# Driverless high-lift reach truck

## Who and why
An integrator is automating one warehouse with existing racks and too few night drivers. It needs a driverless reach truck that stores pallets. Its engineers set routes and safety fields on site, so the controls must open with hand tools.

## Loads and racks
- 1,361 kg at a 600 mm load centre, lifted to 3,048 mm; 544 kg to the top beams at 8.0 m
- Pallets 1,219 mm deep by 1,016 mm wide, and Euro pallets
- Exchangeable forks to ISO 2328 class 2A
- Floor pallets stand 100 mm apart; nothing else fits between them
- Forks reach out at least 500 mm, correct 40 mm to each side and tilt 2° each way

## Site limits
- Closed height 4.7 m, width 1,550 mm
- Right-angle stacking in 3.85 m aisles, with 100 mm spare at each end
- Unladen mass 5,300 kg at most
- Level, dry indoor concrete
- Navigation reflectors centred 2.4 m above the floor

## Duty
- Travel 1.52 m/s, lift 250 mm/s
- 8 h between charges at an average 3.3 kW
- 48 V, 200 A docks: two contacts 114 mm apart, centred 276 mm above the floor and 320 mm left of the truck's centre, seen from behind
- The battery comes out without a hoist

## Safety
- ISO 3691-4: people detected, stop buttons in reach from both sides

## Making and cost
- 60 trucks a year
- Production cost aim €75,000; dedicated tooling €15,000 in all
- The maker is a steel fabrication shop. Its lathe takes 500 mm between centres, its mill 1,200 mm.

The designer's answer:

**Where the load hangs**

The hard case is 1,361 kg (13.35 kN) at full reach. The 100 mm gaps between floor pallets rule out legs beside the load, so the load stays ahead of the legs. The leg tips stop 145 mm behind the drawn-in fork face.

One steered drive wheel stands 1,335 mm behind two load wheels. With 600 mm of reach, the load lies 1,515 mm ahead of the load wheels and takes 13.35 × 1,515 / 1,335 = 15 kN off the drive wheel. I estimate that 5 kN remains there, a margin of 6.7 kN m.

A plain counterbalance truck would have its front wheels under the mast, 415 mm further back. That costs (4,780 + 1,361) kg × 9.81 × 0.415 m = 25 kN m, and over two tonnes of ballast, even at the very tail, to win it back. The mass limit forbids that, so short legs stay. The width limit lets them stand outside the body, with the wheels 1,198 mm apart.

**The battery as ballast**

A 48 V, 700 Ah lead-acid battery weighs 1,100 kg. A lithium pack would cost more, and I would have to replace its missing weight with steel. The cost aim settles it. Two 50 mm steel plates below add about 266 kg.

The battery lies crosswise, 960 by 520 mm. The truck turns about the middle of its load axle, since the drive wheel steers 90° each way. The tail, with the pendant's cord, sweeps 1,664 mm and the load's corner 1,616 mm, so with clearances the aisle is 3,480 mm. A lengthwise battery would need about 3,910 mm. Six rollers of 300 kg each let the battery leave through the truck's left side.

**Eight metres from a 4.7 m closed height**

A two-stage mast like this one would lift to about 5.9 m, and to 6.9 m if it filled the closed height. So there are three stages. A central ram raises the carriage 2,900 mm by chains at twice its own speed. Two outer rams then raise the middle stage 2,950 mm, and chains draw the inner stage up as far again. The fork tops reach 8,890 mm.

The middle and inner rails are bought rolled mast profiles. Pressed-on rollers of 139.2 mm run in 140 mm tracks, and shimmed bronze plugs take side thrust.

The pump gives 30 l/min. On the 70 mm plunger (3,848 mm²) that is 260 mm/s at the forks; on the two 50 mm plungers (3,927 mm²) it is 255 mm/s. The main rams need an estimated 67 bar empty, and 2 × 981 N / 3,927 mm² = 5 bar more for each 100 kg. The rated load thus takes 135 bar, under a relief of 170 bar. That is 6.8 kW of oil power from a 9 kW motor.

**Reaching without moving the mast**

A mast rolling along the legs would carry the load nearer the wheels. But its tracks would have to be machined in line across a welded chassis, which the 1,200 mm mill can't take. I choose a scissor on the carriage and accept its overhang.

The arms are 940 mm from pivot to roller. Their lower rollers run in upright slots, milled in loose side plates under 1,100 mm long. At full reach, pivot and roller are 460 mm apart, so the load alone puts 13.35 × 1,700 / 460 / 2 = 25 kN on each carriage roller, rated 60 kN. The side plates are 450 HB wear steel, because the rollers bear on a narrow line. The outer arms are 40 mm thick against 25 mm inside, since their offset rollers bend them sideways.

The centre shaft is 750 mm long, too long for the lathe. It is bought as hardened, ground 50 mm shafting, cut and tapped; bores and spacers do the locating.

**Setting the forks down straight**

One 63 mm cylinder tilts the fork frame on a 330 mm lever. Load and forks need about 11.2 kN m, or 34 kN, which is 109 bar. A 50 mm cylinder shifts the fork bars along acetal channels. Friction is about (2 × 29 + 13) × 0.2 = 14 kN; the cylinder's weaker, pulling side gives 20.5 kN at 140 bar.

**Driving and steering**

The motor gives 28 N m at 1,700 rpm. Through 20:1 and a 343 mm wheel that is 1.53 m/s and about 500 N m, or 2.9 kN at the floor. Rolling at 2% of 6.1 t takes 1.2 kN. The motor stands still above the steering, so its cables never twist.

Unladen, the drive wheel carries about 22 kN. Turning it on the spot takes roughly 0.7 × 22,000 × 0.035 = 540 N m. The 150 N m steering gearmotor gives 750 N m through a 5:1 gear, about 650 N m after losses. The slewing bearing and wheel gearbox are bought.

**Sixty trucks and no dies**

€15,000 of tooling is €250 a truck over one year, so no part gets a die or mould. The chassis is mostly laser-cut S355 plate, welded; covers are bent 2 and 3 mm sheet. Where a pin's seat runs through a plate and its boss, both are bored after they are welded together, because welding pulls them out of line. Motors, rams, valves, chains, forks and, but for one output board, the electronics are bought.

**People, air and cables**

Safety scanners watch the rear and both front corners, and two plain laser scanners look down and outward from side arms. Four stop buttons serve both sides. Stops open two contactors in series and break the brake's supply. A raised bar brings the navigation scanner near reflector height. Computer, radio and safety controller sit behind one screwed tower cover.

Two fans blow air over the controllers and cells and out at the front, taking charging gas with it. Mast hoses follow the chains over grooved sheaves of 56.5 mm radius, against a least bend of 50 mm. Smaller hoses cross the scissor in a loop that unwinds.

**Building and servicing it**

The chassis comes first, then drive unit, tank, battery, pump set and cabinet. The mast stages slide together from below, then the carriage, and the whole mast is shimmed and bolted between two cheeks. Forks, chains and hoses come last. The motors lift off upward, while gearbox and wheel drop out below. The pump slides out through the right door, but the suction strainer needs the oil drained and the pump out.

**Check against the brief**

- 1,361 kg to 3,048 mm, 544 kg at the top: lifting force met; stability to be tested.
- 8.0 m beams: met, forks at 8,890 mm.
- Closed height: met, 4,220 mm of 4,700. Width: met, 1,371 mm over the axle screws, of 1,550. Aisle: met, 3,480 mm of 3,850.
- Mass: not shown yet. The estimate is 4.5 to 4.8 t, and its upper end lies under a tenth below the 5.3 t limit; to be weighed before release.
- Reach 600 mm, shift 50 mm each way, tilt 3° down and 4° up: met, against 500 mm, 40 mm and 2°.
- Pallets, fork standard, floor gaps and dock position: met. The forks measure 550 mm over the blades, and a Euro pallet's outer blocks stand 600 mm apart; the fork bars are class 2, 407 mm high; the legs end short of the load; the contacts sit 114 mm apart, 276 mm up and 320 mm left.
- Lift speed: met by calculation. Travel: 1.52 m/s met by calculation with the body leading; forks first it is missed, since the controller allows only 0.61 m/s. Either the buyer accepts that, or the front scanners' fields have to be shown safe at full speed and the controller's limit raised. Lift and travel speeds are still to be tested loaded.
- 8 h: missed once the battery ages. New, it lasts 48 × 700 × 0.8 / 3,300 = 8.1 h, still to be tested. At 80% of its capacity, where a traction battery is usually replaced, it lasts 0.8 × 8.1 = 6.5 h. Before release, either the buyer agrees to top-up charging within the eight hours, or a longer bay takes a battery of 700 / 0.8 = 875 Ah. At the same height that is about 130 mm more along the truck and 275 kg more, so mass, aisle and wheel loads have to be worked out again.
- Battery without a hoist, controls with hand tools: met.
- Reflector height: the scanner's foot stands at 2,213 mm, so its beam has to leave 187 mm higher, to be confirmed from its data sheet. The mast hides about 100° ahead, so the site's engineers have to place enough reflectors in the rest of the circle.
- ISO 3691-4: to be tested.
- Cost and tooling: not costed, so neither aim is shown; parts, labour and welding fixtures have to be priced. Lead-acid ballast, bought rails and die-free parts serve both aims.

The weak spots are the 5 kN left on the drive wheel and a load wheel at an estimated 2,860 kg of its 3,080 kg. The safety controller therefore withholds the drive motor's torque while the reach cylinder's encoder shows the scissor out. It also stops any lift that the rams' pressure and the fork height put beyond the load chart. But the scissor's position comes from one plain encoder through one plain module, and a single fault there could let the truck drive with the load reached out. Before release, a switch that sees the scissor drawn in has to be wired straight to the safety controller. Both wheel loads are still to be weighed, with the rated load reached out and shifted. The model doesn't have that switch, nor the longer bay: it still has the 700 Ah battery.

design.py (build123d, millimetres) builds the pieces and their assembly, and ends with product, the parts list, where each made piece names the folder of its shop programs. Part 1 of 6:

FILE: design.py
"""Driverless high-lift reach truck: steered drive wheel, three-stage mast, scissor reach, tilt and side shift.

x runs across the truck, y from the cabinet's rear face toward the forks, z up from the floor.
Shaped plates of the weldments lie in their own plane and are dimensioned from these datums.
"""
import functools
import math

from build123d import *


SIDES = (1, -1)  # right, left

# ---- Chassis
HALF = 500  # half the cabinet's width
LEDGE = 8  # the skirt stands out from the cabinet
SKIRT_X, SKIRT_Z, FRAME_Z = HALF + LEDGE, 100, 450
PLATE, HEAVY = 20, 25
WALL_X = SKIRT_X - PLATE  # inner face of the side walls
DECK_Z = FRAME_Z + PLATE
BUMPER_T, BUMPER_R, BUMPER_Y, BODY_Y = 10, 28, 110, 1050
BAY_Y = (490, 915)  # counterweight bay, between the bulkheads
BAY_X, FRONT_Y = 448, BAY_Y[1] + PLATE
CHEEK_Y, CHEEK_Z = 1240, 760
WAY_D, WAY_X, WAY_Z, DECK_WAY_Y, CHEEK_WAY = 60, 380, 385, 170, (985, 200)  # cable ways
MAST_BOLTS = [(y, z) for y in (1110, 1200) for z in (290, 420, 550, 680)]
WEIGHT, WEIGHTS, WEIGHT_Y, WEIGHT_BOLT_X = (870, 390, 50), 2, 695, 300
CHARGE_X, CHARGE_Z, CHARGE_SLOT = -320, 276, (234, 52)
CHARGE_COVER, CHARGE_COVER_Z = (228, 112), 183
CHARGE_PADS, CHARGE_DEEP = [(s * 57, CHARGE_Z - CHARGE_COVER_Z) for s in SIDES], 30
CHARGE_SCREWS = [(x, z) for x in (-102, 102) for z in (-44, 44)]
HATCH, HATCH_Z = (390, 214), 219
HATCH_SCREWS = [(x, z) for x in (-180, 180) for z in (-91, 91)]
TOW_X, TOW_Z = 437, 413
SCANNER_X, SCANNER_Y, SCANNER_Z, DISPLAY = 397, 170, 186, (100, 48)
SCANNER_SCREWS = [(x, z) for x in (-55, 55) for z in (-50, 30)]
GUARD_X, GUARD_Z, GUARD_T, HANGER_T = (262, 506), (15, 62), 4, 8
GUARD_SCREWS = [(x, 46) for x in (330, 460)]
FOOT_SCANNER, FOOT_SCREWS = (456, 1330), [(0, -62), (0, 62)]
FOOT_WINDOW, SCAN_Z = (90, 40), 40  # the front scanners hang head down and look out under the legs, the carriage and the carried forks
SKID, SKID_Z, SKID_POST, SKID_POST_Y = (132, 125, 90), (15, 30), (60, 40), -95  # a skid round each window, under its beam: width, tail, nose

# ---- Legs and load wheels
PACKER_T = 15
LEG_X, LEG_Z, LEG_T, LEG_TOP_T = (SKIRT_X + PACKER_T, 675), (55, 205), 15, 10
LEG_Y = (270, 500, 1740)  # root of the taper, its corner, the tip
FENDER, FENDER_T, FENDER_R = [(1390, LEG_Z[1]), (1490, 305), (1640, 305), (LEG_Y[2], LEG_Z[1]), (LEG_Y[2], LEG_Z[0])], 6, 12
LOAD_D, LOAD_W, LOAD_RIM, LOAD_Y = 285, 110, 230, 1570  # the rated load, reached out and shifted, puts 2860 kg on one wheel
LOAD_X, FLAG_T, FLAG_SCREW, NOSE_SEAM = sum(LEG_X) / 2, 6, (0, 60), 9

# ---- Battery
BATTERY, BATTERY_Y, BATTERY_Z = (960, 520, 790), 648, 515
ROLLER_XS, ROLLER_D, RAIL_T = (-400, -240, -80, 80, 240, 400), 50, 12
ROLLER_Z, ROLLER_RAIL_YS = BATTERY_Z - ROLLER_D / 2, (BAY_Y[0] - RAIL_T / 2, BAY_Y[1] - RAIL_T / 2)
CLEAT, CLEAT_YS, GATE_YS, GATE_X, GATE_T = (20, 60, 40), (130, 990), (570, 730), 482, 8
CLEAT_Z = DECK_Z + CLEAT[2] / 2
BATTERY_STOP, BATTERY_STOP_Z = (15, 50), 1225

# ---- Drive and steering
STEER_Y, WHEEL_D, WHEEL_W, WHEEL_RIM = 235, 343, 140, 270
AXLE_Z, DRIVE_Z = WHEEL_D / 2, DECK_Z + HEAVY
WHEEL_BOLTS, LAYSHAFT_X, HELICAL, BEVEL = (49, 6), -115, 3, 20 / 3
MODULE, GEAR_TEETH, PINION_TEETH, BACKLASH, GEAR_W, GEAR_Z = 4, 85, 17, 0.2, 25, 410
PINION_X, PINION_H, SET_SCREW_Z = -MODULE * (GEAR_TEETH + PINION_TEETH) / 2, 50, 38
SLEW_BORE, SLEW_RACE, SLEW_D, SLEW_W, SLEW_REGISTER = 160, 228, 295, 35, (250, 4)
KEY_ARCH = (70, 590)  # half width and top of the opening over the slewing ring's front screws
INNER_BOLTS, OUTER_BOLTS = (92, 12, 15), (135, 12, 15)  # radius, count, first angle
MOTOR_BOLTS, MOTOR_PILOT, MOTOR_H = (108, 4, 45), 100, 320
MOTOR_SHAFT, MOTOR_SHAFT_PLAY = 28, 0.03  # the keyed shaft slides into the gearbox's hollow input, H7/f7, with anti-fretting paste
GEARMOTOR_BOLTS, GEARMOTOR_PILOT, GEARMOTOR_SHAFT, PLANETARY = (68, 4, 45), 80, 25, 50
BRAKE_BOLTS, BRAKE_H, ENCODER_BOLTS = (72.5, 3, 90), 66, (40, 2)
MOTOR_KEY_ZS, PINION_KEY_Z = (-55, MOTOR_H + 20), -55
DRIVE_BOLTS = [(x, y) for x in (-310, 198) for y in (-190, -65, 65, 190)]
TOOLING_HOLES = [(x, y) for x in (-260, 150) for y in (-120, 120)]
STOP_POSTS, ZERO_SWITCH, ZERO_MARK = [(121, s * 165) for s in SIDES], (158, 0), (156, 0)
STOP_POST, STOP_POST_THREAD = (50, 90), (16, 32)  # diameter and length of each

# ---- Hydraulic supply
# The tank is an L in plan; the pump set stands dry in its corner and slides out through the right door.
# It holds 29 l and is filled with 26; the cylinders take 18, which leaves 85 mm of oil over the strainer.
TANK, TANK_AT, TANK_CORNER, TANK_END_T, TANK_LID_T, PUMP_WALL_T = (250, 332, 550), (347, 194), (23, 14), 6, 12, 6
TANK_LEG_X = (TANK_CORNER[0] + TANK[0] / 2) / 2
TANK_BOLTS, TANK_BOSS_ZS, BAFFLE_Y, BAFFLE_H = [(-90, -178), (111, -178), (-105, 180), (-15, 180)], (24, 500), 5, 100  # bosses: drain, sight glass
PUMP_AT, FILTER_AT, FILLER_AT = (-82, -90), (TANK_LEG_X, -48), (TANK_LEG_X, -130)
PUMP_BOLTS, PUMP_FLANGE, PUMP_MOTOR_H, PUMP_H, PUMP_PORT, PUMP_BOX_Z = (115, 4, 45), 196, 360, 105, (62, 70), 200
SAE_A_PILOT, SAE_A_BOLTS = 82.55, (53.2, 2)  # SAE A two-bolt pump flange
FILTER_INLET, FILTER_H, DOWN_PIPE = (60, 30), 130, 510
SUCTION_Z, STRAINER_THREAD, STRAINER_L, STRAINER_HEX, WELD_SOCKET = 46, 48, 130, 10, (56, 66, 4)  # socket: spigot, collar, its height
BARB_D, BARB_L, SUCTION_BORE, SUCTION_HOSE, HOSE_CLIP_W, ELBOW_D, ELBOW_DROP = 33, 26, 26, (42, 70, 32), 12, 36, 45  # hose: outside, length, bore
SHELF_Z, SHELF_T, SHELF_SLOT = SUCTION_Z + ELBOW_DROP + PUMP_H, 15, 110
VALVE_XS, MANIFOLD_SCREWS, FITTING_H = (-45, 0, 45), [(x, y) for x in (-22.5, 22.5) for y in (-24, 24)], 26
PRESSURE_SENSOR_H, REGULATOR_H = 55, 50
LIFT_BLOCK, VALVE_ROW_Y, GALLERY_Z, NOSE_PORT_Z = (150, 90, 70), 22, 50, 22
CARRIAGE_BLOCK, PORT_Z = (150, 70, 90), {"A": 71.5, "P": 55.5, "B": 39.5, "T": 18}
# Cartridge cavities C-10-2 and C-10-4: thread 7/8-14 UNF, then the diameter and depth of each step
INCH = 25.4
CAVITY_THREAD, CAVITY_PITCH, CAVITY_TAPPED = 7 / 8 * INCH, INCH / 14, 14
RING_SEAT = (23.9, 15, 2.5)  # SAE J1926-1 seat for the -910 O-ring: diameter, angle, depth
LEAD_IN = (1.2, 20)  # on to each seal's land: how much wider it starts, angle
TWO_WAY = [(20.5, 25.5), (5 / 8 * INCH, 35), (12, 52)]
FOUR_WAY = [(20.5, 23), (3 / 4 * INCH, 39), (11 / 16 * INCH, 55), (5 / 8 * INCH, 65), (12, 76)]
HOSE_D, HOSE_R = 16, 50  # thermoplastic mast hose DN10 to SAE 100R18, 210 bar, and its least bend radius
MAIN_VALVES, CARRIAGE_VALVES = (90, 1090), (0, 905)  # x, z

# ---- Cabinet
SHEET, THIN = 3, 2
CORNER_R, POST_X = 30, 440
EDGE_Z, TOP_Z, SHOULDER_X, SHOULDER_Z = 1215, 1445, 340, 1380
SHOULDER_SLOPE = math.atan2(TOP_Z - SHOULDER_Z, HALF - SHOULDER_X)
HEADER_Z, SILL_Z, OPENING_Z, PARTITION_Y = 1145, 485, 1347, 365
CONSOLE = Plane((0, 0, EDGE_Z), x_dir=(1, 0, 0), z_dir=(0, -1, 1))
PANEL, PANEL_V = (680, 284), 163
PANEL_SCREWS = [(x, v) for x in (-330, 330) for v in (-130, 0, 130)]
SCREEN, SCREEN_V, GLASS = (305, 245), 8, (222, 168)
SCREEN_SCREWS = [(x, v) for x in (-145, 145) for v in (-80, 80)]
BUTTONS, GAUGE, SOCKET, BUTTON_HOLE = [(-278, 32), (-278, -33), (-200, -33)], (-208, 32), (182, -62), 22.5
PENDANT_AT, PENDANT_LEAN, HOLSTER_SCREWS = (250, 28), 15, [(0, -50), (0, 30)]
STOP_X, STOP_V, SHOULDER_STOP, DEVICE_DEEP = 375, 88, (86, 885), 40
VENT_Y, VENT_Z = 275, 1205
FAN, FAN_BOX, FAN_SCREWS = (120, 25), (160, 18), [(u, v) for u in (-52.5, 52.5) for v in (-52.5, 52.5)]
DOOR_DEEP, HINGE_AT = 16, (-8, 9)
# Doors: width from the hinge, length along it, hinges at +-, latches (across, along, turned)
REAR_DOOR = (449, 684, 283, [(399, 307, 0), (399, -307, 180)])
BATTERY_DOOR = (556, 882, 380, [(490, 406, 0), (490, -406, 180)])
SIDE_HATCH = (220, 424, 150, [(185, 150, -90), (185, -150, -90)])
TOP_LID, LID_AT = (124, 310, 100, [(89, -118, -90)]), (22, 605)
DOOR_X, DOOR_Z, BATTERY_DOOR_AT, SIDE_HATCH_AT, DOOR_LAP = 452, 815, (926, 919), (712, 1140), 13

# ---- Electrics: (x, z) on their plate, then width, height and depth
HEAT_PLATE, HEAT_T = (-480, 0, 520, 1305), 8
HEAT_SCREWS = [(x, z) for x in (-468, -12) for z in (610, 935, 1293)]
POWER_UNITS = {"Traction controller": ((-365, 1135), (165, 275, 85)), "Pump controller": ((-150, 1135), (165, 275, 85)),
               "Steering controller": ((-375, 845), (140, 180, 60)), "Converter": ((-375, 680), (150, 120, 55)),
               "Line contactor": ((-201, 905), (64, 90, 55)), "Second contactor": ((-268, 905), (64, 90, 55)),
               "Main fuse": ((-110, 905), (110, 50, 35)), "Charge fuse": ((-110, 963), (110, 50, 35)),
               "Control fuses": ((-312, 560), (110, 70, 40)), "Charge contactor": ((-415, 568), (90, 90, 55))}
CONTROL_UNITS = {"Vehicle computer": ((-100, 1860), (240, 180, 75)), "Safety controller": ((-85, 1640), (270, 120, 110)),
                 "Radio": ((140, 1880), (110, 130, 45)), "Ethernet switch": ((140, 1640), (110, 140, 70))}
UNIT_BASE, SENSOR_L, SWITCH_GAP, SOCKET_H = 5, 80, 3, 50
BOARD, BOARD_HOLES, STANDOFF_H = (120, 80), [(x, y) for x in (-55, 55) for y in (-35, 35)], 10
BOARD_PLUGS = [(x, y) for y in (-38, 38) for x in (-40, -20, 0, 20, 40)]  # three valves, two sensors, two fans, three of the bus
CABINET_BOARD, MODULE_Z, CARRIAGE_MODULE, SOUNDER_Z = (-90, 700), 1130, (190, 120, 45), 1478
PLUG_AT, PLUG, CABLE_Z, GROMMET_HOLE, LEAD_HOLE = (410, 535, 1348), (120, 70, 35), 1365, 40, 16
PARTITION_HOLES, FRONT_HOLES, ROOF_HOLES = (-280, -90, -20, 35, 85, 135, 185, 235), (-187, 187, -290, 290), [(0, 450), (270, 780), (-270, 780)]
TOP_HOLES = [(PARTITION_HOLES[2], 640), (120, 870), (-120, 870)]  # the harness, then the leads of two stop buttons
LANES = [(6 * u, 6 * v) for v in range(-2, 3) for u in range(-2, 3) if abs(u * v) < 4]  # the harness's leads, side by side
GAS_VENT_Z, GAS_VENTS = 1310, {120: (*range(10, 151, 20), 228, 248), 85: range(330, 411, 20)}  # length: x of the slots on one side
CLINCH = {5: (6.4, 8.7, 2), 6: (8.7, 11, 4)}  # self-clinching nuts: shank, body, height
M5_NUT, M6_NUT = CLINCH[5][0], CLINCH[6][0]

# ---- Tower and sensor arms
TOWER_X, TOWER_Y, TOWER_Z = 335, 420, 2025
FACET_X, FACET, COVER_X, RETURN_X, COVER_SCREW_X, COVER_SCREW_ZS = 135, 30, 295, 268, 281, (1600, 1930)
TOWER_FEET, TOWER_SIDE_SCREWS = [(s * 315, y) for s in SIDES for y in (500, 850)], [(480, z) for z in COVER_SCREW_ZS]
PULL, PULL_Y, PULL_Z = (132, 26), 748, 1856
CONTROL_PLATE, CONTROL_Z, CONTROL_SCREWS = 480, 1750, [(x, z) for x in (-228, 228) for z in (-225, 225)]
CAP_X, CAP_Y, CAP_Z, CAP_FOOT = 215, 560, 2150, (330, TOWER_Z + SHEET)
BAR_X, BAR_Y, BAR_Z, BAR_WAY_Z, LAMP_X, LAMP_Y = 305, 352, 2205, 2174, 272, 410
NAV_Y, NAV_PLATE_T, NAV_SCREWS = 450, 8, [(x, y) for x in (-40, 40) for y in (-70, 70)]
# Hoods: length, width, depth at the nose, depth at the root, where the root lies
REAR_HOOD, HOOD_Z, HOOD_SENSOR = (187, 270, 75, 180, 48), 2212, (45, -100)
ARM_X, ARM_POST, ARM_Z, ARM_BOLT_ZS = 425, 50, (2200, 2655), (2335, 2415)
ARM_HOOD, ARM_CABLE, SLEEVE_D = (230, 228, 45, 155, 0), 60, 15
ANTENNA_AT, ANTENNA_SCREWS, POST_SCREW_ZS = (-80, 75), [(-40, 0), (40, 0)], (25, 100)
ARM_SCREWS = [(u, v) for u in (-45, 45) for v in (-62, 62)]

# ---- Mast
RAIL_DEEP, RAIL_W, FLANGE_T, WEB_T, STAGGER = 180, 60, 20, 10, 25
MAST_X, MAST_Y, MAST_Z, STAGE_Z = 420, 1155, 4220, 110
MIDDLE_X, INNER_X = 326, 262  # middle of the webs
MIDDLE_Y, INNER_Y = MAST_Y + STAGGER, MAST_Y + 2 * STAGGER
MIDDLE_BACK, INNER_BACK = MIDDLE_Y - RAIL_DEEP / 2, INNER_Y - RAIL_DEEP / 2
TIE_Y, TIE_H, TIE_LEG, TIE_ZS = 890, 140, 295, (2375, 4150)
MIDDLE_TIE_ZS, INNER_TIE_ZS, STAGE_TIE_H, TIE_BLOCK = (450, 1350, 2230, 4165), (300, 950, 2350, 4165), 100, 45
MIDDLE_TIE_X, MAST_SWITCH, HEAD_BACK = 345, (-380, 4102), 935
CHAIN_T, ANCHOR_H, ANCHOR_T, NUT_H, ANCHOR_UP, ANCHOR_BOLT_XS, CLAMP_SCREW_XS = 18, 70, 40, 14.8, 30, (-28, 28), (-28, 28)
GUIDE_D, GUIDE_W, GUIDE_ZS = 139.2, 20, (190, 4140)  # 0.8 of play in the rails
GUIDE_SET = 0.4  # each stub stands toward the flange that carries its roller, so that the loaded mast is plumb
CARRIAGE_GUIDES = [(INNER_Y - GUIDE_SET, 300), (INNER_Y - GUIDE_SET, 480), (INNER_Y + GUIDE_SET, 1150)]
CHEEK_X, SLACK_SWITCH_Z, CHAIN_GROOVE = BAY_X - HEAVY, 1040, 40  # the groove takes leaf chain ISO 4347 LH1246, 37.5 over its pins
STUB_SHOULDERS, SPIGOT, SHIM = {"long": 44, "short": 29, "carriage": 7}, 25, 1
MAIN_STROKE, FREE_STROKE = 2950, 1450
OVERRUN, CARRIAGE_TOP, STAGE_LUG = 12, 1215, (50, 40, 80)  # carriage and inner mast meet their stops this far past the rams' strokes
FOOT_LUG_IN = 7  # a foot lug lies inboard of its chain, 8 clear of the middle rail
RAM_AT, RAM_Z, RAM_BARREL, STEADY_Z, HEAD_Z = (378, 995), CHEEK_Z + HEAVY, 3200, 3950, 4090
FREE_Z, FREE_BARREL, CROSSHEAD_Z, RAM_PORT_Z, FREE_PORT = 1000, 1620, 2700, 50, -27
SHEAVE_R, SHEAVE_Y, SHEAVE_Z, HANGER_X = 65, 1010, 4005, 229.5
CHAIN_X, FREE_CHAIN_X, HOSE_X, FREE_HOSE_X, HOSE_PITCH = 270, 90, 187, 140, 22
TRAY_X, TRAY_Y, TRAY, TRAY_ZS, TRAY_SCREW_Z = -513, 1150, (70, 30, 1700), (1650, 3350), 625
WIRE_ENCODER, WIRE_Y, ENCODER_SCREWS = (0, 1225), 1280, [(-72, 0), (72, 0)]

# ---- Pins, bushes and bearings
PIN, BUSH_D, THRUST, BOSS, EYE_W, PLAY, END_PLAY = 40, 50, 5, 30, 30, 0.12, 0.3
CIRCLIPS = {40: (37.5, 1.75), 25: (23.9, 1.2), 20: (19, 1.2)}  # DIN 471: groove diameter, ring thickness
CIRCLIP_LUGS = {40: (6, 4.4, 2.5, 5, 5.6), 25: (4.4, 3, 2, 4, 4.2), 20: (4, 2.6, 2, 4, 3.4)}  # lug height, ring width, plier hole, lug width, gap
BEARING_D, BEARING_W = 80, 30.2  # 3208, in the load wheels and the chain sheaves

# ---- Reach
PLATE_X = 200  # inner face of the carriage's and the reach frame's side plates
INNER_ARM_X = PLATE_X + HEAVY + THRUST
OUTER_ARM_X = INNER_ARM_X + HEAVY + THRUST
CROSS_Y, PIVOT_Y, PIVOT_Z, LUG_Z, RELIEF_Z = 1300, 1385, 1150, 770, 960
SCISSOR, SPAN, REACH = 940, 220, 600  # between an arm's ends; between the pivots, drawn in; stroke
SCISSOR_LEAN = math.degrees(math.asin(SPAN / SCISSOR))
SCISSOR_SWING = math.degrees(math.asin((SPAN + REACH) / SCISSOR)) - SCISSOR_LEAN
FRAME_Y, TRACK_Z = PIVOT_Y + SPAN, PIVOT_Z - math.sqrt(SCISSOR**2 - SPAN**2)
CENTRE = (PIVOT_Y + SPAN / 2, (PIVOT_Z + TRACK_Z) / 2)
ARM_END, EAR_END, HUB_D, HUB_L, HUB_NIPPLE = 50, 45, 90, 110, 55
OUTER_ARM_T, HUB_SEAT, CIRCLIP_RECESS = 40, HUB_D + 0.4, 70  # an outer arm is thicker, since its offset roller bends it sideways
OUTER_ARM_FACE = OUTER_ARM_T - HEAVY / 2  # from the middle of its bush
# Reached out with the rated load, a hub's inner bush carries 77 kN: 34 MPa
CENTRE_D, CENTRE_BUSH, SPACER_D, SHAFT_RELIEF = 50, (60, 45, 80), 60, 74  # bush: seat, length, flange
CENTRE_SEAT, CENTRE_END, END_PLATE, END_PLATE_SCREWS = CENTRE_D - 0.06, OUTER_ARM_X + HUB_L + THRUST, (70, 6), [(-12, 0), (12, 0)]
CAM_D, TRACK, REACH_BASE, BUFFER_Z = 80, (230, 696), (1215, 185), 1000
TRACK_W, CARRIAGE_Z, END_COVER, END_COVER_SCREWS = CAM_D + 0.4, 145, (-55, 55, -40, 85), [(-28, -20), (28, -20)]
REACH_CLOSED, REACH_STROKE, REACH_PORTS = math.dist(CENTRE, REACH_BASE), 357, (330, 440)

# ---- Tilt, side shift and forks
TILT_PIVOT, TILT_BASE_Y, TILT_ROD_Y, TILT_Z, TILT_PIN = (1690, 560), 1500, 1715, 230, 25
FRAME_FLOOR_Z, CLEVIS, LUG_T, LUG_FOOT = 150, 16, 15, 160
TILT_Y, TILT_PLATE, WEAR, WEAR_SCREW_XS = 1775, (660, 321), 5, (-240, 0, 240)
FORK, FORK_X, FORK_Z, SHANK = (100, 40, 1070), 225, 50, 540  # 550 over the blades, for an EN 13698-1 pallet
FORK_DROP, FORK_TIP, TIP_SENSOR = 40, 22, (30, 40, 14)  # the forks sink to 10 above the floor
BARS, BARS_UP, LIP, FORK_BAR = 407, 76, (16, 13), (900, 40, 100)  # ISO 2328 class 2A
NOTCH_W, NOTCH_XS, LOCK_PIN_Y = 16, [s * x for s in SIDES for x in range(125, 376, 50)], -10
BARS_Y, BARS_Z = TILT_Y + HEAVY + WEAR, FORK_Z + BARS_UP + BARS / 2
SHIFT, SHIFT_HOOK_X, SHIFT_BASE_X, SHIFT_WEB_X, SHIFT_WEB_T, SHIFT_Y = 50, 270, -128, 345, 40, 1811
SHIFT_UP, SHIFT_WINDOW = 48, (-32, 210, 33)  # the cylinder lies in a window of the tilt plate, behind the forks' shanks: from, to, half height
SHIFT_LENGTH, SHIFT_PIN, SHIFT_EYE, SHIFT_CLEVIS, SHIFT_LUG_T = 418, 20, 50, 10, 12  # between its pins at mid stroke; half the gap of a clevis
SHIFT_NOTCH_X, SHIFT_PIN_DROP, ROD_GROOVE = 208, 85, (40, 6)  # in the tilt plate: room for the rod's clevis, for the pins' way in, and for the rod
TILT_TOOLING_HOLES, TAB_SCREWS = [(x, -75) for x in (-280, -90, 90, 280)], [(-11, 49), (11, 49)]
TILT_PORTS, SHIFT_PORTS, PALLET_SENSOR = (46, 100), (48, 158), (-60, FORK_Z + FORK[1] + 10)
WEAR_SLOT, HOOK_BACK = HEAVY + 1, 50  # the slot takes the plate's rolling tolerance
HOOK_GROOVE = (-HEAVY - 2 * WEAR - 0.1, 2)  # in the upper bar; the load draws its rear flank against the wear channel
HOOK_SEAT_Z = (TILT_PLATE[1] - BARS) / 2 + WEAR
KEEPER, KEEPER_PLAY, KEEPER_SCREWS, SENSOR_TAB_T = (80, 23, 57), 1.5, [(-20, 11), (20, 11)], 10  # the lower hooks: width, bridge, lip
KEEPER_Z, KEEPER_GAP = TILT_PLATE[1] / 2 + WEAR + KEEPER_PLAY, WEAR_SLOT + 2 * WEAR + KEEPER_PLAY
HOOK, HOOK_PLAY = (80, 35, 30), 0.8  # a fork's hooks, and their play over the welded bars
BACKREST_Z, BACKREST_BOLT_ZS, SLAT_XS = (240, 720, 1290), (275, 385), (-300, -150, 0, 150, 300)


# ======== Features that many pieces share

CUT = Mode.SUBTRACT
PITCH = {3: 0.5, 4: 0.7, 5: 0.8, 6: 1, 8: 1.25, 10: 1.5, 12: 1.75, 14: 1.5, 16: 2, 18: 1, 20: 1.5, 22: 1.5, CAVITY_THREAD: CAVITY_PITCH, 33: 2, 48: 2}
PORT_PITCH, PORT_TAPPED = 1.5, 14  # oil ports to ISO 9974


def outline(*corners, mode=Mode.ADD):
    """A polygon in the open sketch; a corner is (u, v) or (u, v, radius)."""
    face = Face(Wire.make_polygon([c[:2] for c in corners]))
    for u, v, radius in (c for c in corners if len(c) == 3):
        face = face.fillet_2d(radius, [face.vertices().sort_by_distance((u, v, 0))[0]])
    add(face if face.normal_at().Z > 0 else -face, mode=mode)


def panel(u0, u1, v0, v1, radius=0, mode=Mode.ADD):
    """A rectangle between its edges."""
    outline(*[(u, v, radius) if radius else (u, v) for u, v in ((u0, v0), (u1, v0), (u1, v1), (u0, v1))], mode=mode)


def patch(centre, size, radius, mode=Mode.ADD):
    with Locations(centre):
        RectangleRounded(*size, radius, mode=mode)


def window(centre, size, radius):
    patch(centre, size, radius, CUT)


def discs(d, *spots, mode=Mode.ADD):
    with Locations(*spots):
        Circle(d / 2, mode=mode)


def holes(d, *spots):
    discs(d, *spots, mode=CUT)


def both_sides(*corners):
    """The corners of a right half, then their mirror images."""
    return [*corners, *[(-c[0], *c[1:]) for c in reversed(corners)]]


def polar(radius, angle):
    return radius * math.cos(math.radians(angle)), radius * math.sin(math.radians(angle))


def bolt_circle(radius, count, first=0):
    return [polar(radius, first + 360 * k / count) for k in range(count)]


def block(x0, x1, y0, y1, z0, z1, mode=Mode.ADD):
    with Locations((x0, y0, z0)):
        Box(x1 - x0, y1 - y0, z1 - z0, align=Align.MIN, mode=mode)


def rod(d, start, end, mode=Mode.ADD):
    way = Vector(end) - Vector(start)
    add(Solid.make_cylinder(d / 2, way.length, Plane(start, z_dir=way)), mode=mode)


def drill(d, spots, z0, z1):
    add([Solid.make_cylinder(d / 2, z1 - z0, Plane((x, y, z0))) for x, y in spots], mode=CUT)


def turn(*profile, about=Plane.XY, mode=Mode.ADD):
    """A solid of revolution about the plane's normal; the profile's corners are (diameter, height)."""
    with BuildSketch(Plane(about.origin, x_dir=about.x_dir, z_dir=-about.y_dir)) as half:
        outline(*[(d / 2, *rest) for d, *rest in profile])
    revolve(half.sketch, Axis(about.origin, about.z_dir), mode=mode)


def fold(plane, thickness, radius, *corners):
    """Bent sheet. The corners (u, v, from, to) trace one face in the plane, with the metal on their left;
    from and to are the sheet's ends along the plane's normal."""
    spots = [plane.from_local_coords(c[:2]) for c in corners]
    ways = [(b - a).normalized() for a, b in zip(spots, spots[1:])]
    ends = [[plane.z_dir * w for w in c[2:]] for c in corners]
    solids, setback = [], [0] * len(spots)
    for k in range(1, len(spots) - 1):
        angle = math.atan2(ways[k - 1].cross(ways[k]).dot(plane.z_dir), ways[k - 1].dot(ways[k]))
        if abs(angle) > 1e-6:
            left, reach = plane.z_dir.cross(ways[k - 1]), radius + thickness if angle > 0 else -radius
            setback[k] = reach * math.tan(angle / 2)
            a, b = (spots[k] - ways[k - 1] * setback[k] + end for end in ends[k])
            section = Face(Wire.make_polygon([a, b, b + left * thickness, a + left * thickness]))
            solids.append(Solid.revolve(section, abs(math.degrees(angle)), Axis(a + left * reach, plane.z_dir * angle)))
    for k, way in enumerate(ways):
        a, b = spots[k] + way * setback[k], spots[k + 1] - way * setback[k + 1]
        flat = Face(Wire.make_polygon([a + ends[k][0], b + ends[k + 1][0], b + ends[k + 1][1], a + ends[k][1]]))
        solids.append(Solid.extrude(flat, plane.z_dir.cross(way) * thickness))
    add(solids)


def teeth(count, first=0):
    """An involute spur gear's outline, 20 degrees, with a tooth at the angle first."""
    pitch = MODULE * count / 2
    base, root, tip = pitch * math.cos(math.radians(20)), pitch - 1.25 * MODULE, pitch + MODULE
    involute = lambda r: math.tan(math.acos(min(base / r, 1))) - math.acos(min(base / r, 1))
    half = lambda r: math.degrees((math.pi * MODULE / 2 - BACKLASH) / (2 * pitch) + involute(pitch) - involute(r))
    radii = [max(base, root) + (tip - max(base, root)) * k / 4 for k in range(5)]
    foot = [(root, 1.3), (root + 0.3, 0.7), (root + 0.8, 0.32), (root + 1.5, 0.1), (base, 0)]  # the fillet that the hob leaves under the base circle
    at_root, edges = half(root) + math.degrees(foot[0][1] / root) * (base > root), []
    for k in range(count):
        middle = first + 360 * k / count
        for side in SIDES:
            edges.append(Edge.make_spline([Vector(polar(r, middle + side * half(r))) for r in radii]))
            if base > root:
                edges.append(Edge.make_spline([Vector(polar(r, middle + side * (half(r) + math.degrees(wider / r)))) for r, wider in foot]))
        edges.append(Edge.make_three_point_arc(*[polar(tip, middle + a) for a in (-half(tip), 0, half(tip))]))
        edges.append(Edge.make_three_point_arc(*[polar(root, middle + a) for a in (at_root, 180 / count, 360 / count - at_root)]))
    face = Face(Wire.combine(edges)[0])
    add(face if face.normal_at().Z > 0 else -face)


def facet_y(x):
    """The tower's slanted rear faces, in plan."""
    return TOWER_Y - (TOWER_X - max(abs(x), FACET_X)) * math.tan(math.radians(FACET))


def facet(side, x, z):
    return Plane((side * x, facet_y(x), z), x_dir=(0, 0, 1), z_dir=(*polar(1, side * FACET - 90), 0))


def shoulder(side):
    """The cabinet top's sloping side: u runs down the slope on the right, up it on the left."""
    return Plane((side * SHOULDER_X, 0, TOP_Z)).rotated((0, side * math.degrees(SHOULDER_SLOPE), 0))


def unit_screws(size):
    """Fixing holes of a boxed electrical unit: four on large ones, two on small ones."""
    x, y = size[0] / 2 - 9, size[1] / 2 - 8
    return [(x, y), (-x, -y)] + [(x, -y), (-x, y)] * (size[0] > 160)


# ======== Chassis

def make_floor_plate():
    with BuildPart() as plate:
        with BuildSketch():
            panel(-WALL_X, WALL_X, *BAY_Y)
            holes(20, *[(s * WEIGHT_BOLT_X, WEIGHT_Y) for s in SIDES])
        extrude(amount=PLATE)
    return plate.part


def make_side_wall():
    with BuildPart() as wall:
        with BuildSketch(Plane.YZ):
            panel(BUMPER_Y, BODY_Y, SKIRT_Z, FRAME_Z)
        extrude(amount=PLATE / 2, both=True)
    return wall.part


def make_rear_bulkhead():
    with BuildPart() as wall:
        with BuildSketch(Plane.XZ):
            panel(-WALL_X, WALL_X, SKIRT_Z, FRAME_Z)
            holes(WAY_D, (-WAY_X, WAY_Z))
        extrude(amount=PLATE)
    return wall.part


def make_front_bulkhead():
    with BuildPart() as wall:
        with BuildSketch(Plane.XZ):
            outline(*both_sides((WALL_X, SKIRT_Z), (WALL_X, FRAME_Z), (BAY_X, FRAME_Z), (BAY_X, CHEEK_Z)))
            holes(WAY_D, *[(s * WAY_X, WAY_Z) for s in SIDES])
        extrude(amount=PLATE)
    return wall.part


def make_bumper():
    with BuildPart() as bumper:
        fold(Plane.XY, BUMPER_T, BUMPER_R, *both_sides((-SKIRT_X, BUMPER_Y, SKIRT_Z, FRAME_Z), (-SKIRT_X, -LEDGE, SKIRT_Z, FRAME_Z)))
        with BuildSketch(Plane.XZ.offset(LEDGE)):
            patch((CHARGE_X, CHARGE_Z), CHARGE_SLOT, 6)
            patch((SCANNER_X, SCANNER_Z), DISPLAY, 6)
            patch((0, HATCH_Z), (HATCH[0] - 70, HATCH[1] - 60), 20)
            discs(8, *[(x, HATCH_Z + z) for x, z in HATCH_SCREWS])
            discs(5.5, *[(CHARGE_X + x, CHARGE_COVER_Z + z) for x, z in CHARGE_SCREWS])
            discs(17.5, *[(s * TOW_X, TOW_Z) for s in SIDES])
        extrude(amount=-BUMPER_T, mode=CUT)
    return bumper.part


def make_tow_boss():  # takes an M16 towing eye
    with BuildPart() as boss:
        turn((16, 0), (40, 0), (40, PLATE - 1), (38, PLATE), (16, PLATE))
    return boss.part


def make_deck():
    with BuildPart() as deck:
        with BuildSketch():
            outline(*both_sides((HALF, 0, CORNER_R), (HALF, BODY_Y), (BAY_X + 1, BODY_Y), (BAY_X + 1, BAY_Y[0], 10)))
            panel(-290, 180, STEER_Y - 195, STEER_Y + 195, 30, CUT)  # the drive unit drops through here
            holes(12, *[(x, STEER_Y + y) for x, y in DRIVE_BOLTS])
            holes(8, *[(TANK_AT[0] + x, TANK_AT[1] + y) for x, y in TANK_BOLTS])
            holes(WAY_D, (-WAY_X, DECK_WAY_Y))
        extrude(amount=PLATE)
    return deck.part


def make_bed_plate():
    with BuildPart() as bed:
        with BuildSketch():
            outline(*both_sides((LEG_X[0], BAY_Y[1] - 20), (LEG_X[0], 1410), (390, 1410, 20), (390, 1295, 20)))
            holes(FOOT_WINDOW[0] + 4, *[(s * FOOT_SCANNER[0], FOOT_SCANNER[1]) for s in SIDES])
            holes(6, *[(s * FOOT_SCANNER[0] + x, FOOT_SCANNER[1] + y) for s in SIDES for x, y in FOOT_SCREWS])
            holes(6, *[(WIRE_ENCODER[0] + x, WIRE_ENCODER[1] + y) for x, y in ENCODER_SCREWS])
        extrude(amount=-HEAVY)
    return bed.part


def make_mast_cheek():
    with BuildPart() as cheek:
        with BuildSketch(Plane.YZ):
            outline((FRONT_Y, SKIRT_Z), (CHEEK_Y, SKIRT_Z), (CHEEK_Y, CHEEK_Z, 40), (FRONT_Y, CHEEK_Z))
            holes(22, *MAST_BOLTS)
            holes(GROMMET_HOLE, CHEEK_WAY)
        extrude(amount=HEAVY / 2, both=True)
    return cheek.part


def make_mast_shim():  # picked from 1 to 5 mm to fill the gap between the two weldments
    with BuildPart() as shim:
        with BuildSketch(Plane.YZ):
            panel(MAST_Y - 80, CHEEK_Y, MAST_BOLTS[0][1] - 35, MAST_BOLTS[-1][1] + 35, 6)
            holes(22, *MAST_BOLTS)
        extrude(amount=(CHEEK_X - MAST_X) / 2, both=True)
    return shim.part


def make_ram_seat():
    with BuildPart() as seat:
        with BuildSketch():
            x, y = BAY_X - 8 - RAM_AT[0], BAY_Y[1] + 8 - RAM_AT[1]
            outline((-45, y), (x, y), (x, 45), (-15, 45), (-45, 10))  # the cut corner clears the middle mast's ties
            holes(13.5, (0, 0))
        extrude(amount=HEAVY / 2, both=True)
    return seat.part


def leg_profile(start):
    """A leg's side, under its top plate and fender."""
    top, drop = LEG_Z[1] - LEG_TOP_T, FENDER_T * math.tan(math.radians(22.5))
    (y0, _), (y1, crown), (y2, _), (tip, nose), _ = FENDER
    foot = y0 - LEG_TOP_T + FENDER_T * math.sqrt(2)
    return [(start, top), (foot, top), (y1 + drop, crown - FENDER_T, FENDER_R), (y2 - drop, crown - FENDER_T, FENDER_R),
            (tip - FENDER_T, nose - drop, FENDER_R), (tip - FENDER_T, LEG_Z[0]), (start, LEG_Z[0])]


def make_leg_inner_plate():
    with BuildPart() as plate:
        with BuildSketch(Plane.YZ):
            outline(*leg_profile(LEG_Y[1]))
            holes(PIN + 0.2, (LOAD_Y, LOAD_D / 2))
        extrude(amount=LEG_T / 2, both=True)
    return plate.part


def make_right_leg_plate():
    span = (LEG_Z[0], LEG_Z[1] - LEG_TOP_T)
    taper = math.atan2(LEG_X[1] - SKIRT_X, LEG_Y[1] - LEG_Y[0])
    gap = LEG_T * math.cos(taper)  # the square end's inner edge meets the side wall
    with BuildPart() as plate:
        fold(Plane.XY, LEG_T, 45, (SKIRT_X + gap, LEG_Y[0] + gap / math.tan(taper), *span), (LEG_X[1], LEG_Y[1], *span), (LEG_X[1], BODY_Y, *span))
        with BuildSketch(Plane.YZ.offset(LEG_X[1])):
            outline(*leg_profile(BODY_Y))
            holes(PIN + 0.2, (LOAD_Y, LOAD_D / 2))
            holes(8, (LOAD_Y, LOAD_D / 2 + FLAG_SCREW[1]))
        extrude(amount=-LEG_T)
    return plate.part


def make_left_leg_plate():
    with BuildPart() as plate:
        mirror(make_right_leg_plate(), Plane.YZ)
    return plate.part


def make_leg_packer():
    with BuildPart() as bar:
        Box(PACKER_T, BODY_Y - LEG_Y[1] - 40, 80)
    return bar.part


def make_leg_top():
    with BuildPart() as top:
        with BuildSketch():
            outline((SKIRT_X, LEG_Y[0]), (LEG_X[1], LEG_Y[1], 60), (LEG_X[1], FENDER[0][0] - 2), (LEG_X[0], FENDER[0][0] - 2),
                    (LEG_X[0], BODY_Y, 10), (SKIRT_X, BODY_Y))
        extrude(amount=LEG_TOP_T / 2, both=True)
    return top.part


def make_fender():
    half = (LEG_X[1] - LEG_X[0]) / 2
    with BuildPart() as fender:
        fold(Plane.YZ, FENDER_T, FENDER_R, *[(y, z, -half, half) for y, z in reversed(FENDER[:-1])])
    return fender.part


def make_leg_nose():
    with BuildPart() as nose:
        with BuildSketch(Plane.XZ):
            panel(LEG_X[0] - LOAD_X, LEG_X[1] - LOAD_X, LEG_Z[0], LEG_Z[1] - NOSE_SEAM)
        extrude(amount=FENDER_T)
    return nose.part


def make_counterweight():
    with BuildPart() as weight:
        with BuildSketch():
            RectangleRounded(*WEIGHT[:2], 30)
            holes(24, *[(s * WEIGHT_BOLT_X, 0) for s in SIDES])
        extrude(amount=WEIGHT[2])
    return weight.part


def make_roller_rail():
    with BuildPart() as rail:
        with BuildSketch(Plane.XZ):
            panel(-BAY_X + 10, BAY_X - 10, 0, 32)
            with Locations(*[(x, ROLLER_Z - DECK_Z + 15.2) for x in ROLLER_XS]):
                SlotCenterToCenter(30, 15.4, rotation=90, mode=CUT)
        extrude(amount=RAIL_T / 2, both=True)
    return rail.part


def make_battery_guide():
    with BuildPart() as guide:
        Box(120, 15, 100, align=(Align.CENTER, Align.MAX, Align.MIN))
    return guide.part


def make_battery_stop():  # spans the cabinet and keeps the battery from tipping back
    with BuildPart() as bar:
        Box(2 * (HALF - SHEET), *BATTERY_STOP, align=(Align.CENTER, Align.MIN, Align.CENTER))
    return bar.part


def make_plug_bracket():  # holds the battery plug under the top lid
    _, y, z = PLUG_AT
    with BuildPart() as bracket:
        with BuildSketch(Plane.YZ):
            low, high, end = z - PLUG[1] / 2, z + PLUG[1] / 2, y + PLUG[0] / 2
            outline((PARTITION_Y + SHEET, low), (end, low, 4), (end, high, 4), (PARTITION_Y + SHEET, high))
            holes(5, *[(y - u, z + v) for u, v in unit_screws(PLUG)])
        extrude(amount=HANGER_T)
    return bracket.part


def make_cleat():
    with BuildPart() as cleat:
        Box(*CLEAT)
        rod(8, (-CLEAT[0], 0, 0), (CLEAT[0], 0, 0), CUT)
    return cleat.part


def make_battery_gate():
    half = (GATE_YS[1] - GATE_YS[0]) / 2
    with BuildPart() as gate:
        with BuildSketch(Plane.YZ):
            panel(-half - 30, half + 30, -18, 120, 10)
            holes(9, (-half, 0), (half, 0))
            window((0, 85), (100, 28), 12)  # grip
        extrude(amount=GATE_T / 2, both=True)
    return gate.part


def make_scanner_hanger():
    with BuildPart() as hanger:
        with BuildSketch(Plane.XZ):
            panel(305, WALL_X, GUARD_Z[0] + 12, FRAME_Z)
            holes(6.6, *[(SCANNER_X + x, SCANNER_Z + z) for x, z in SCANNER_SCREWS])
            holes(8, *GUARD_SCREWS)
        extrude(amount=-HANGER_T)
    return hanger.part


def make_scanner_guard():
    (x0, x1), (z0, z1), y0, y1, relief = GUARD_X, GUARD_Z, -LEDGE, SCANNER_Y + HANGER_T + GUARD_T, 2 * GUARD_T + 1
    with BuildPart() as guard:
        fold(Plane.YZ, GUARD_T, GUARD_T, *[(y, z, x0 + relief, x1 - relief) for y, z in ((y0, z1), (y0, z0), (y1, z0), (y1, z1))])
        fold(Plane.XZ, GUARD_T, GUARD_T, *[(x, z, relief - y1, -y0 - relief) for x, z in ((x0, z1), (x0, z0), (x1, z0), (x1, z1))])
        for x, z in GUARD_SCREWS:
            rod(9, (x, y1 - GUARD_T, z), (x, y1, z), CUT)
    return guard.part


def make_scanner_skid():  # it pushes aside what lies too low for a front scanner to see
    width, tail, nose = SKID
    with BuildPart() as skid:
        with BuildSketch():
            outline(*both_sides((SKID_POST[0] / 2 + 10, -tail, 8), (width / 2, -30, 40), (width / 2, 40, 40), (16, nose, 20)))
            holes(FOOT_WINDOW[0] + 8, (0, 0))
        extrude(amount=SKID_Z[1] - SKID_Z[0])
    return skid.part


def make_skid_post():  # it stands in the scanner's blind quarter
    with BuildPart() as post:
        Box(*SKID_POST, SKIRT_Z - HEAVY - SKID_Z[1], align=(Align.CENTER, Align.CENTER, Align.MIN))
    return post.part


def make_wheel_hatch():
    with BuildPart() as hatch:
        with BuildSketch():
            RectangleRounded(*HATCH, 8)
            holes(9, *HATCH_SCREWS)
        extrude(amount=THIN)
    return hatch.part


def make_contact_cover():
    with BuildPart() as cover:
        with BuildSketch():
            RectangleRounded(*CHARGE_COVER, 5)
            holes(5.5, *CHARGE_SCREWS)
        extrude(amount=THIN)
    return cover.part


# ======== Cabinet

def cabinet_side(opening):
    """The right side with its rounded rear corner; opening: (y0, y1, z0) of its door or hatch."""
    under = EDGE_Z - SHEET * math.sqrt(2)  # the console's underside at y = 0
    top = SHOULDER_Z - SHEET * math.cos(SHOULDER_SLOPE)
    with BuildPart() as side:
        fold(Plane.XY, SHEET, CORNER_R - SHEET, *[(x, y, DECK_Z, under + CORNER_R) for x, y in ((POST_X, 0), (HALF, 0), (HALF, 2 * CORNER_R))])
        block(POST_X, HALF - CORNER_R, 0, SHEET, under, TOP_Z, CUT)
        ramp = []  # the corner's upper edge climbs with the console
        for angle in range(0, 91, 15):
            spots = [Vector(HALF - CORNER_R, CORNER_R) + Vector(polar(CORNER_R + r, angle - 90)) for r in (-SHEET - 1, 1)]
            z = under + (CORNER_R - 0.5) * (1 - math.cos(math.radians(angle)))
            ramp.append(Wire.make_polygon([p + Vector(0, 0, h) for p, h in zip(spots + spots[::-1], (z, z, TOP_Z, TOP_Z))]))
        add(Solid.make_loft(ramp, ruled=True), mode=CUT)
        with BuildSketch(Plane.YZ.offset(HALF)):
            outline((CORNER_R, DECK_Z), (BODY_Y, DECK_Z), (BODY_Y, 1180, 20), (FRONT_Y + 10, top, 10), (top - under, top), (CORNER_R, under + CORNER_R))
            panel(*opening, OPENING_Z, 6, CUT)
            holes(9, *[(y, CLEAT_Z) for y in CLEAT_YS])
            for k in range(-2, 3):  # slanted vents
                with Locations((VENT_Y - 22 * k, VENT_Z + 22 * k)):
                    SlotOverall(190 - 55 * abs(k), 10, rotation=45, mode=CUT)
        extrude(amount=-SHEET)
    return side.part


def make_right_cabinet_side():
    y, z = SIDE_HATCH_AT
    return cabinet_side((y - SIDE_HATCH[1] / 2 + DOOR_LAP, y + SIDE_HATCH[1] / 2 - DOOR_LAP, z + DOOR_LAP))


def make_left_cabinet_side():
    y, z = BATTERY_DOOR_AT
    with BuildPart() as side:
        mirror(cabinet_side((y - BATTERY_DOOR[0] + DOOR_LAP, y - DOOR_LAP, z - BATTERY_DOOR[1] / 2 + DOOR_LAP)), Plane.YZ)
        for gate_y in GATE_YS:  # the gate's screws come out through these notches
            rod(18, (-HALF, gate_y, CLEAT_Z), (SHEET - HALF, gate_y, CLEAT_Z), CUT)
    return side.part


def make_sill():
    height = SILL_Z - DECK_Z
    with BuildPart() as sill:
        with BuildSketch(Plane.XZ):
            outline(*both_sides((POST_X, 0), (POST_X, 70), (POST_X - 6, 70), (POST_X - 6, height, 10)))
        extrude(amount=-SHEET)
    return sill.part


def make_console():
    slope, knee = (TOP_Z - EDGE_Z) * math.sqrt(2), (SHOULDER_Z - EDGE_Z) * math.sqrt(2)
    with BuildPart() as console:
        fold(Plane.YZ, SHEET, SHEET, *[(y, z, -POST_X, POST_X) for y, z in ((10, EDGE_Z + 10), (0, EDGE_Z), (0, HEADER_Z))])
        with BuildSketch(CONSOLE):
            outline(*both_sides((HALF, SHEET, 35), (HALF, knee), (SHOULDER_X, slope)))
            window((0, PANEL_V), (PANEL[0] - 44, PANEL[1] - 24), 8)
            holes(M5_NUT, *[(x, PANEL_V + v) for x, v in PANEL_SCREWS])
            holes(BUTTON_HOLE, *[(s * STOP_X, STOP_V) for s in SIDES])
        extrude(amount=-SHEET)
    return console.part

def make_cabinet_top():
    rear = lambda z: z - EDGE_Z + SHEET / math.sqrt(2)  # where it meets the console's upper edge
    with BuildPart() as top:
        fold(Plane.XZ, SHEET, SHEET, *both_sides((HALF, SHOULDER_Z, -FRONT_Y, -rear(SHOULDER_Z)), (SHOULDER_X, TOP_Z, -FRONT_Y, -rear(TOP_Z))))
        with BuildSketch(Plane.XY.offset(TOP_Z)):
            discs(GROMMET_HOLE, TOP_HOLES[0])
            discs(LEAD_HOLE, *TOP_HOLES[1:])
            discs(9, *TOWER_FEET)
        extrude(amount=-SHEET, mode=CUT)
        for side in SIDES:
            with BuildSketch(shoulder(side)):
                discs(BUTTON_HOLE, (side * SHOULDER_STOP[0], SHOULDER_STOP[1]))
                if side > 0:  # a hand reaches the battery plug through here
                    patch((LID_AT[0] + TOP_LID[0] / 2, LID_AT[1]), (TOP_LID[0] - 2 * DOOR_LAP, TOP_LID[1] - 2 * DOOR_LAP), 6)
            extrude(amount=-SHEET, mode=CUT)
    return top.part


def cross_wall(bottom):
    """The corners of a wall that stands across the cabinet, right half."""
    drop = SHEET / math.cos(SHOULDER_SLOPE)
    return [(HALF - SHEET, bottom), (HALF - SHEET, SHOULDER_Z + SHEET * math.tan(SHOULDER_SLOPE) - drop),
            (SHOULDER_X - SHEET * math.tan(SHOULDER_SLOPE / 2), TOP_Z - SHEET, 2 * SHEET)]


def make_partition():
    with BuildPart() as wall:
        with BuildSketch(Plane.XZ):
            outline(*both_sides((*KEY_ARCH, 15), (KEY_ARCH[0], DRIVE_Z + 25), *cross_wall(DRIVE_Z + 25)))
            holes(GROMMET_HOLE, *[(x, CABLE_Z) for x in PARTITION_HOLES])
            holes(M6_NUT, *HEAT_SCREWS)
            holes(9, *[(MAIN_VALVES[0] + x, MAIN_VALVES[1] + z) for x, z in MANIFOLD_SCREWS])
        extrude(amount=-SHEET)
    return wall.part


def make_front_wall():
    with BuildPart() as wall:
        with BuildSketch(Plane.XZ):
            outline(*both_sides((BAY_X + 2, RAM_Z + 2), (BAY_X + 2, DECK_Z), *cross_wall(DECK_Z)))
            holes(GROMMET_HOLE, *[(x, CABLE_Z) for x in FRONT_HOLES])
            for length, xs in GAS_VENTS.items():  # the fans' air leaves here, with the battery's charging gas
                with Locations(*[(s * x, GAS_VENT_Z + length / 2) for s in SIDES for x in xs]):
                    SlotOverall(length, 10, rotation=90, mode=CUT)
        extrude(amount=SHEET)
    return wall.part


def door(width, length, _, latches):
    """A shallow pan; x runs away from the hinges, z out of the cabinet."""
    relief, half = 2 * THIN + 0.5, length / 2
    with BuildPart() as pan:
        fold(Plane.XZ, THIN, THIN, *[(x, z, relief - half, half - relief) for x, z in ((width, 0.2), (width, DOOR_DEEP), (0, DOOR_DEEP), (0, 0.2))])
        fold(Plane.YZ, THIN, THIN, *both_sides((half, 0.2, relief, width - relief), (half, DOOR_DEEP, relief, width - relief)))
        drill(BUTTON_HOLE, [spot[:2] for spot in latches], DOOR_DEEP - THIN, DOOR_DEEP)
    return pan.part


def make_rear_door():
    return door(*REAR_DOOR)


def make_battery_door():
    return door(*BATTERY_DOOR)


def make_side_hatch():
    return door(*SIDE_HATCH)


def make_top_lid():
    return door(*TOP_LID)


def make_fan_box():  # a pan over the inside of a vent
    half, deep, relief = FAN_BOX[0] / 2, FAN_BOX[1], 2 * SHEET + 0.5
    with BuildPart() as pan:
        for plane in (Plane.XZ, Plane.YZ):
            fold(plane, SHEET, SHEET, *both_sides(*[(half, z, relief - half, half - relief) for z in (0, deep)]))
        drill(FAN[0] - 4, [(0, 0)], deep - SHEET, deep)
        drill(4, FAN_SCREWS, deep - SHEET, deep)
    return pan.part


def make_control_panel():
    with BuildPart() as plate:
        with BuildSketch():
            RectangleRounded(*PANEL, 6)
            window((0, SCREEN_V), (SCREEN[0] - 33, SCREEN[1] - 33), 3)
            holes(4.5, *[(x, SCREEN_V + v) for x, v in SCREEN_SCREWS])
            holes(5.5, *PANEL_SCREWS)
            holes(BUTTON_HOLE, *BUTTONS, GAUGE, SOCKET)
            with Locations(Location(PENDANT_AT, PENDANT_LEAN)):
                holes(M5_NUT, *HOLSTER_SCREWS)
        extrude(amount=SHEET)
    return plate.part


def make_holster():
    with BuildPart() as holster:
        fold(Plane.XZ, THIN, THIN, *both_sides((-42.5, 24, -50, 90), (-42.5, 0, -50, 90)))
        fold(Plane.YZ, THIN, THIN, *[(y, z, -38, 38) for y, z in ((-95, 16), (-95, 0), (0, 0))])
        drill(5.5, HOLSTER_SCREWS, 0, THIN)
    return holster.part


def make_heat_plate():
    with BuildPart() as plate:
        with BuildSketch(Plane.XZ):
            panel(*HEAT_PLATE, 8)
            panel(-KEY_ARCH[0], KEY_ARCH[0], DECK_Z, KEY_ARCH[1], 15, CUT)
            holes(6.6, *HEAT_SCREWS)
            holes(5, *[(x + u, z + v) for (x, z), size in POWER_UNITS.values() for u, v in unit_screws(size)])
            holes(3, *[(CABINET_BOARD[0] + x, CABINET_BOARD[1] + z) for x, z in BOARD_HOLES])
        extrude(amount=HEAT_T)
    return plate.part


def make_output_board():
    with BuildPart() as board:
        with BuildSketch():
            Rectangle(*BOARD)
            holes(3.2, *BOARD_HOLES)
        extrude(amount=1.6)
    return board.part


# ======== Tower and sensor arms

def make_tower_shell():
    with BuildPart() as shell:
        fold(Plane.XY, SHEET, SHEET, *both_sides(*[(x, y, TOP_Z, TOWER_Z) for x, y in ((RETURN_X, facet_y(RETURN_X)), (TOWER_X, TOWER_Y), (TOWER_X, FRONT_Y))]))
        with BuildSketch(Plane.YZ):
            patch((PULL_Y, PULL_Z), PULL, 2)
            discs(M5_NUT, *TOWER_SIDE_SCREWS)
        extrude(amount=TOWER_X, both=True, mode=CUT)
        with BuildSketch(*[facet(s, COVER_SCREW_X, z) for s in SIDES for z in COVER_SCREW_ZS]):
            Circle(M5_NUT / 2)
        extrude(amount=-SHEET, mode=CUT)
        rod(BUTTON_HOLE, (0, FRONT_Y - SHEET, SOUNDER_Z), (0, FRONT_Y, SOUNDER_Z), CUT)  # for the sounder
    return shell.part


def make_tower_cover():
    with BuildPart() as cover:
        fold(Plane.XY, SHEET, SHEET, *both_sides(*[(x, facet_y(x), TOP_Z + 12, TOWER_Z) for x in (COVER_X, FACET_X)]))
        with BuildSketch(Plane.XZ.offset(-facet_y(0))):
            patch((0, PULL_Z), PULL, 2)
        extrude(amount=SHEET, mode=CUT)
        with BuildSketch(*[facet(s, COVER_SCREW_X, z) for s in SIDES for z in COVER_SCREW_ZS]):
            Circle(6.5 / 2)
        extrude(amount=SHEET, mode=CUT)
    return cover.part


def make_tower_foot():
    with BuildPart() as foot:
        Box(2 * (TOWER_X - SHEET - TOWER_FEET[0][0]), 50, 12, align=(Align.CENTER, Align.CENTER, Align.MIN))
        Hole(8 / 2)
    return foot.part


def make_tower_rail():
    with BuildPart() as rail:
        Box(CONTROL_PLATE, 12, 25, align=(Align.CENTER, Align.MAX, Align.CENTER))
        for x in {x for x, _ in CONTROL_SCREWS}:
            rod(6, (x, 0, 0), (x, -12, 0), CUT)
    return rail.part


def make_control_plate():
    with BuildPart() as plate:
        with BuildSketch(Plane.XZ):
            RectangleRounded(CONTROL_PLATE, CONTROL_PLATE, 6)
            holes(6.6, *CONTROL_SCREWS)
            holes(M5_NUT, *[(x + u, z - CONTROL_Z + v) for (x, z), size in CONTROL_UNITS.values() for u, v in unit_screws(size)])
        extrude(amount=SHEET)
    return plate.part


def make_tower_roof():
    with BuildPart() as roof:
        with BuildSketch():
            outline(*both_sides((FACET_X, facet_y(0)), (TOWER_X, TOWER_Y, 2 * SHEET), (TOWER_X, FRONT_Y, 2 * SHEET)))
            holes(GROMMET_HOLE, *ROOF_HOLES)
        extrude(amount=SHEET)
    return roof.part


def make_cap_saddle():
    """The raised cap on the roof; its slanted sides give the tower its chamfered top."""
    with BuildPart() as saddle:
        fold(Plane.XZ, SHEET, SHEET, *both_sides(*[(-x, z, -CAP_Y, -facet_y(x)) for x, z in (CAP_FOOT, (CAP_X, CAP_Z - SHEET), (FACET_X, CAP_Z - SHEET))]))
        drill(GROMMET_HOLE, [(0, NAV_Y)], CAP_Z - SHEET, CAP_Z)
    return saddle.part


def make_cap_face():
    foot, top = CAP_FOOT[1], CAP_Z - SHEET
    with BuildPart() as face:
        fold(Plane.XY, SHEET, SHEET, *both_sides(*[(-x, facet_y(x), foot, z) for x, z in ((CAP_FOOT[0] - 6, foot + 6), (CAP_X - 1, top), (FACET_X, top))]))
    return face.part


def make_cap_back():
    with BuildPart() as back:
        with BuildSketch(Plane.XZ):
            outline(*both_sides(CAP_FOOT, (CAP_X, CAP_Z - SHEET, 2 * SHEET)))
        extrude(amount=SHEET)
    return back.part


def make_lamp_bar():
    relief = 2 * SHEET + 0.5
    with BuildPart() as bar:
        fold(Plane.YZ, SHEET, SHEET, *[(y, z, -x, x) for y, z, x in ((CAP_Y, CAP_Z, BAR_X + 18), (CAP_Y, BAR_Z, BAR_X - 5), (BAR_Y, BAR_Z, BAR_X - 5), (BAR_Y, CAP_Z, BAR_X + 18))])
        fold(Plane.XZ, SHEET, SHEET, *both_sides(*[(x, z, relief - CAP_Y, -BAR_Y - relief) for x, z in ((BAR_X + 25, CAP_Z), (BAR_X, BAR_Z))]))
        drill(BUTTON_HOLE, [(s * LAMP_X, LAMP_Y) for s in SIDES], BAR_Z - SHEET, BAR_Z)
        drill(GROMMET_HOLE, [(0, NAV_Y)], BAR_Z - SHEET, BAR_Z)
        rod(LEAD_HOLE, (0, BAR_Y, BAR_WAY_Z), (0, BAR_Y + SHEET, BAR_WAY_Z), CUT)
    return bar.part


def make_scanner_pad():
    with BuildPart() as pad:
        with BuildSketch():
            RectangleRounded(130, 170, 10)
            holes(6, *NAV_SCREWS)
            holes(GROMMET_HOLE, (0, 0))
        extrude(amount=NAV_PLATE_T)
    return pad.part


def hood(length, width, nose, root, root_at, closed):
    """A pan, open below, whose cheeks taper from root to nose; x runs toward the nose, its top is z = 0."""
    relief, half = 2 * SHEET + 0.5, width / 2
    start = relief if closed else 0
    with BuildPart() as pan:
        profile = [(length, -nose), (length, 0), (0, 0)] + [(0, -root + 3)] * closed
        fold(Plane.XZ, SHEET, SHEET, *[(x, z, relief - half, half - relief) for x, z in profile])
        fold(Plane.YZ, SHEET, SHEET, *both_sides((half, -10, start, length - relief), (half, 0, start, length - relief)))
        with BuildSketch(Plane.XZ.offset(half - SHEET), Plane.XZ.offset(-half)):
            step = [(root_at, CAP_Z - HOOD_Z), (0, CAP_Z - HOOD_Z)] * (root_at > 0)
            outline((0, -relief), (length, -relief), (length, -nose), (root_at, -root), *step)
        extrude(amount=SHEET)
    return pan.part


def underside(length, _, nose, root, root_at):
    """The plane of a hood's slanted underside, at its middle, and its length."""
    a, b = Vector(root_at, 0, -root), Vector(length, 0, -nose)
    return Plane((a + b) / 2, x_dir=b - a, z_dir=Vector(0, 1, 0).cross(b - a)), (b - a).length


def make_rear_hood():
    return hood(*REAR_HOOD, closed=False)


def make_rear_hood_floor():
    with BuildPart() as floor:
        with BuildSketch():
            Rectangle(underside(*REAR_HOOD)[1] - 2, REAR_HOOD[1])
            holes(18, HOOD_SENSOR)
        extrude(amount=SHEET)
    return floor.part


def make_arm_hood():
    with BuildPart() as pan:
        add(hood(*ARM_HOOD, closed=True))
        for side in SIDES:  # cable way into the post, for either hand
            y = side * (ARM_HOOD[1] - ARM_POST) / 2
            rod(LEAD_HOLE, (0, y, -ARM_CABLE), (SHEET, y, -ARM_CABLE), CUT)
    return pan.part


def make_arm_hood_floor():
    with BuildPart() as floor:
        with BuildSketch():
            Rectangle(underside(*ARM_HOOD)[1] - 2, ARM_HOOD[1])
            window((0, 0), (104, 104), 3)
            holes(M5_NUT, *ARM_SCREWS)
        extrude(amount=SHEET)
    return floor.part


def make_arm_post():
    with BuildPart() as post:
        with BuildSketch():
            RectangleRounded(ARM_POST, ARM_POST, 6)
            RectangleRounded(ARM_POST - 8, ARM_POST - 8, 2, mode=CUT)
        extrude(amount=ARM_Z[1] - ARM_Z[0] - SHEET)
        for z in ARM_BOLT_ZS:
            rod(SLEEVE_D + 0.25, (0, -ARM_POST, z - ARM_Z[0]), (0, ARM_POST, z - ARM_Z[0]), CUT)
        z = ARM_Z[1] - ARM_Z[0] - ARM_CABLE
        rod(LEAD_HOLE + 8, (0, 0, z), (ARM_POST, 0, z), CUT)  # cable way
        for z in POST_SCREW_ZS:  # for the antenna plate
            rod(6, (0, 0, z), (ARM_POST, 0, z), CUT)
    return post.part


def make_post_sleeve():  # keeps the bolt from crushing the post
    with BuildPart() as sleeve:
        turn((9, 0), (SLEEVE_D, 0), (SLEEVE_D, ARM_POST), (9, ARM_POST))
    return sleeve.part


def make_post_cap():
    with BuildPart() as cap:
        with BuildSketch():
            RectangleRounded(ARM_POST, ARM_POST, 6)
        extrude(amount=SHEET)
    return cap.part
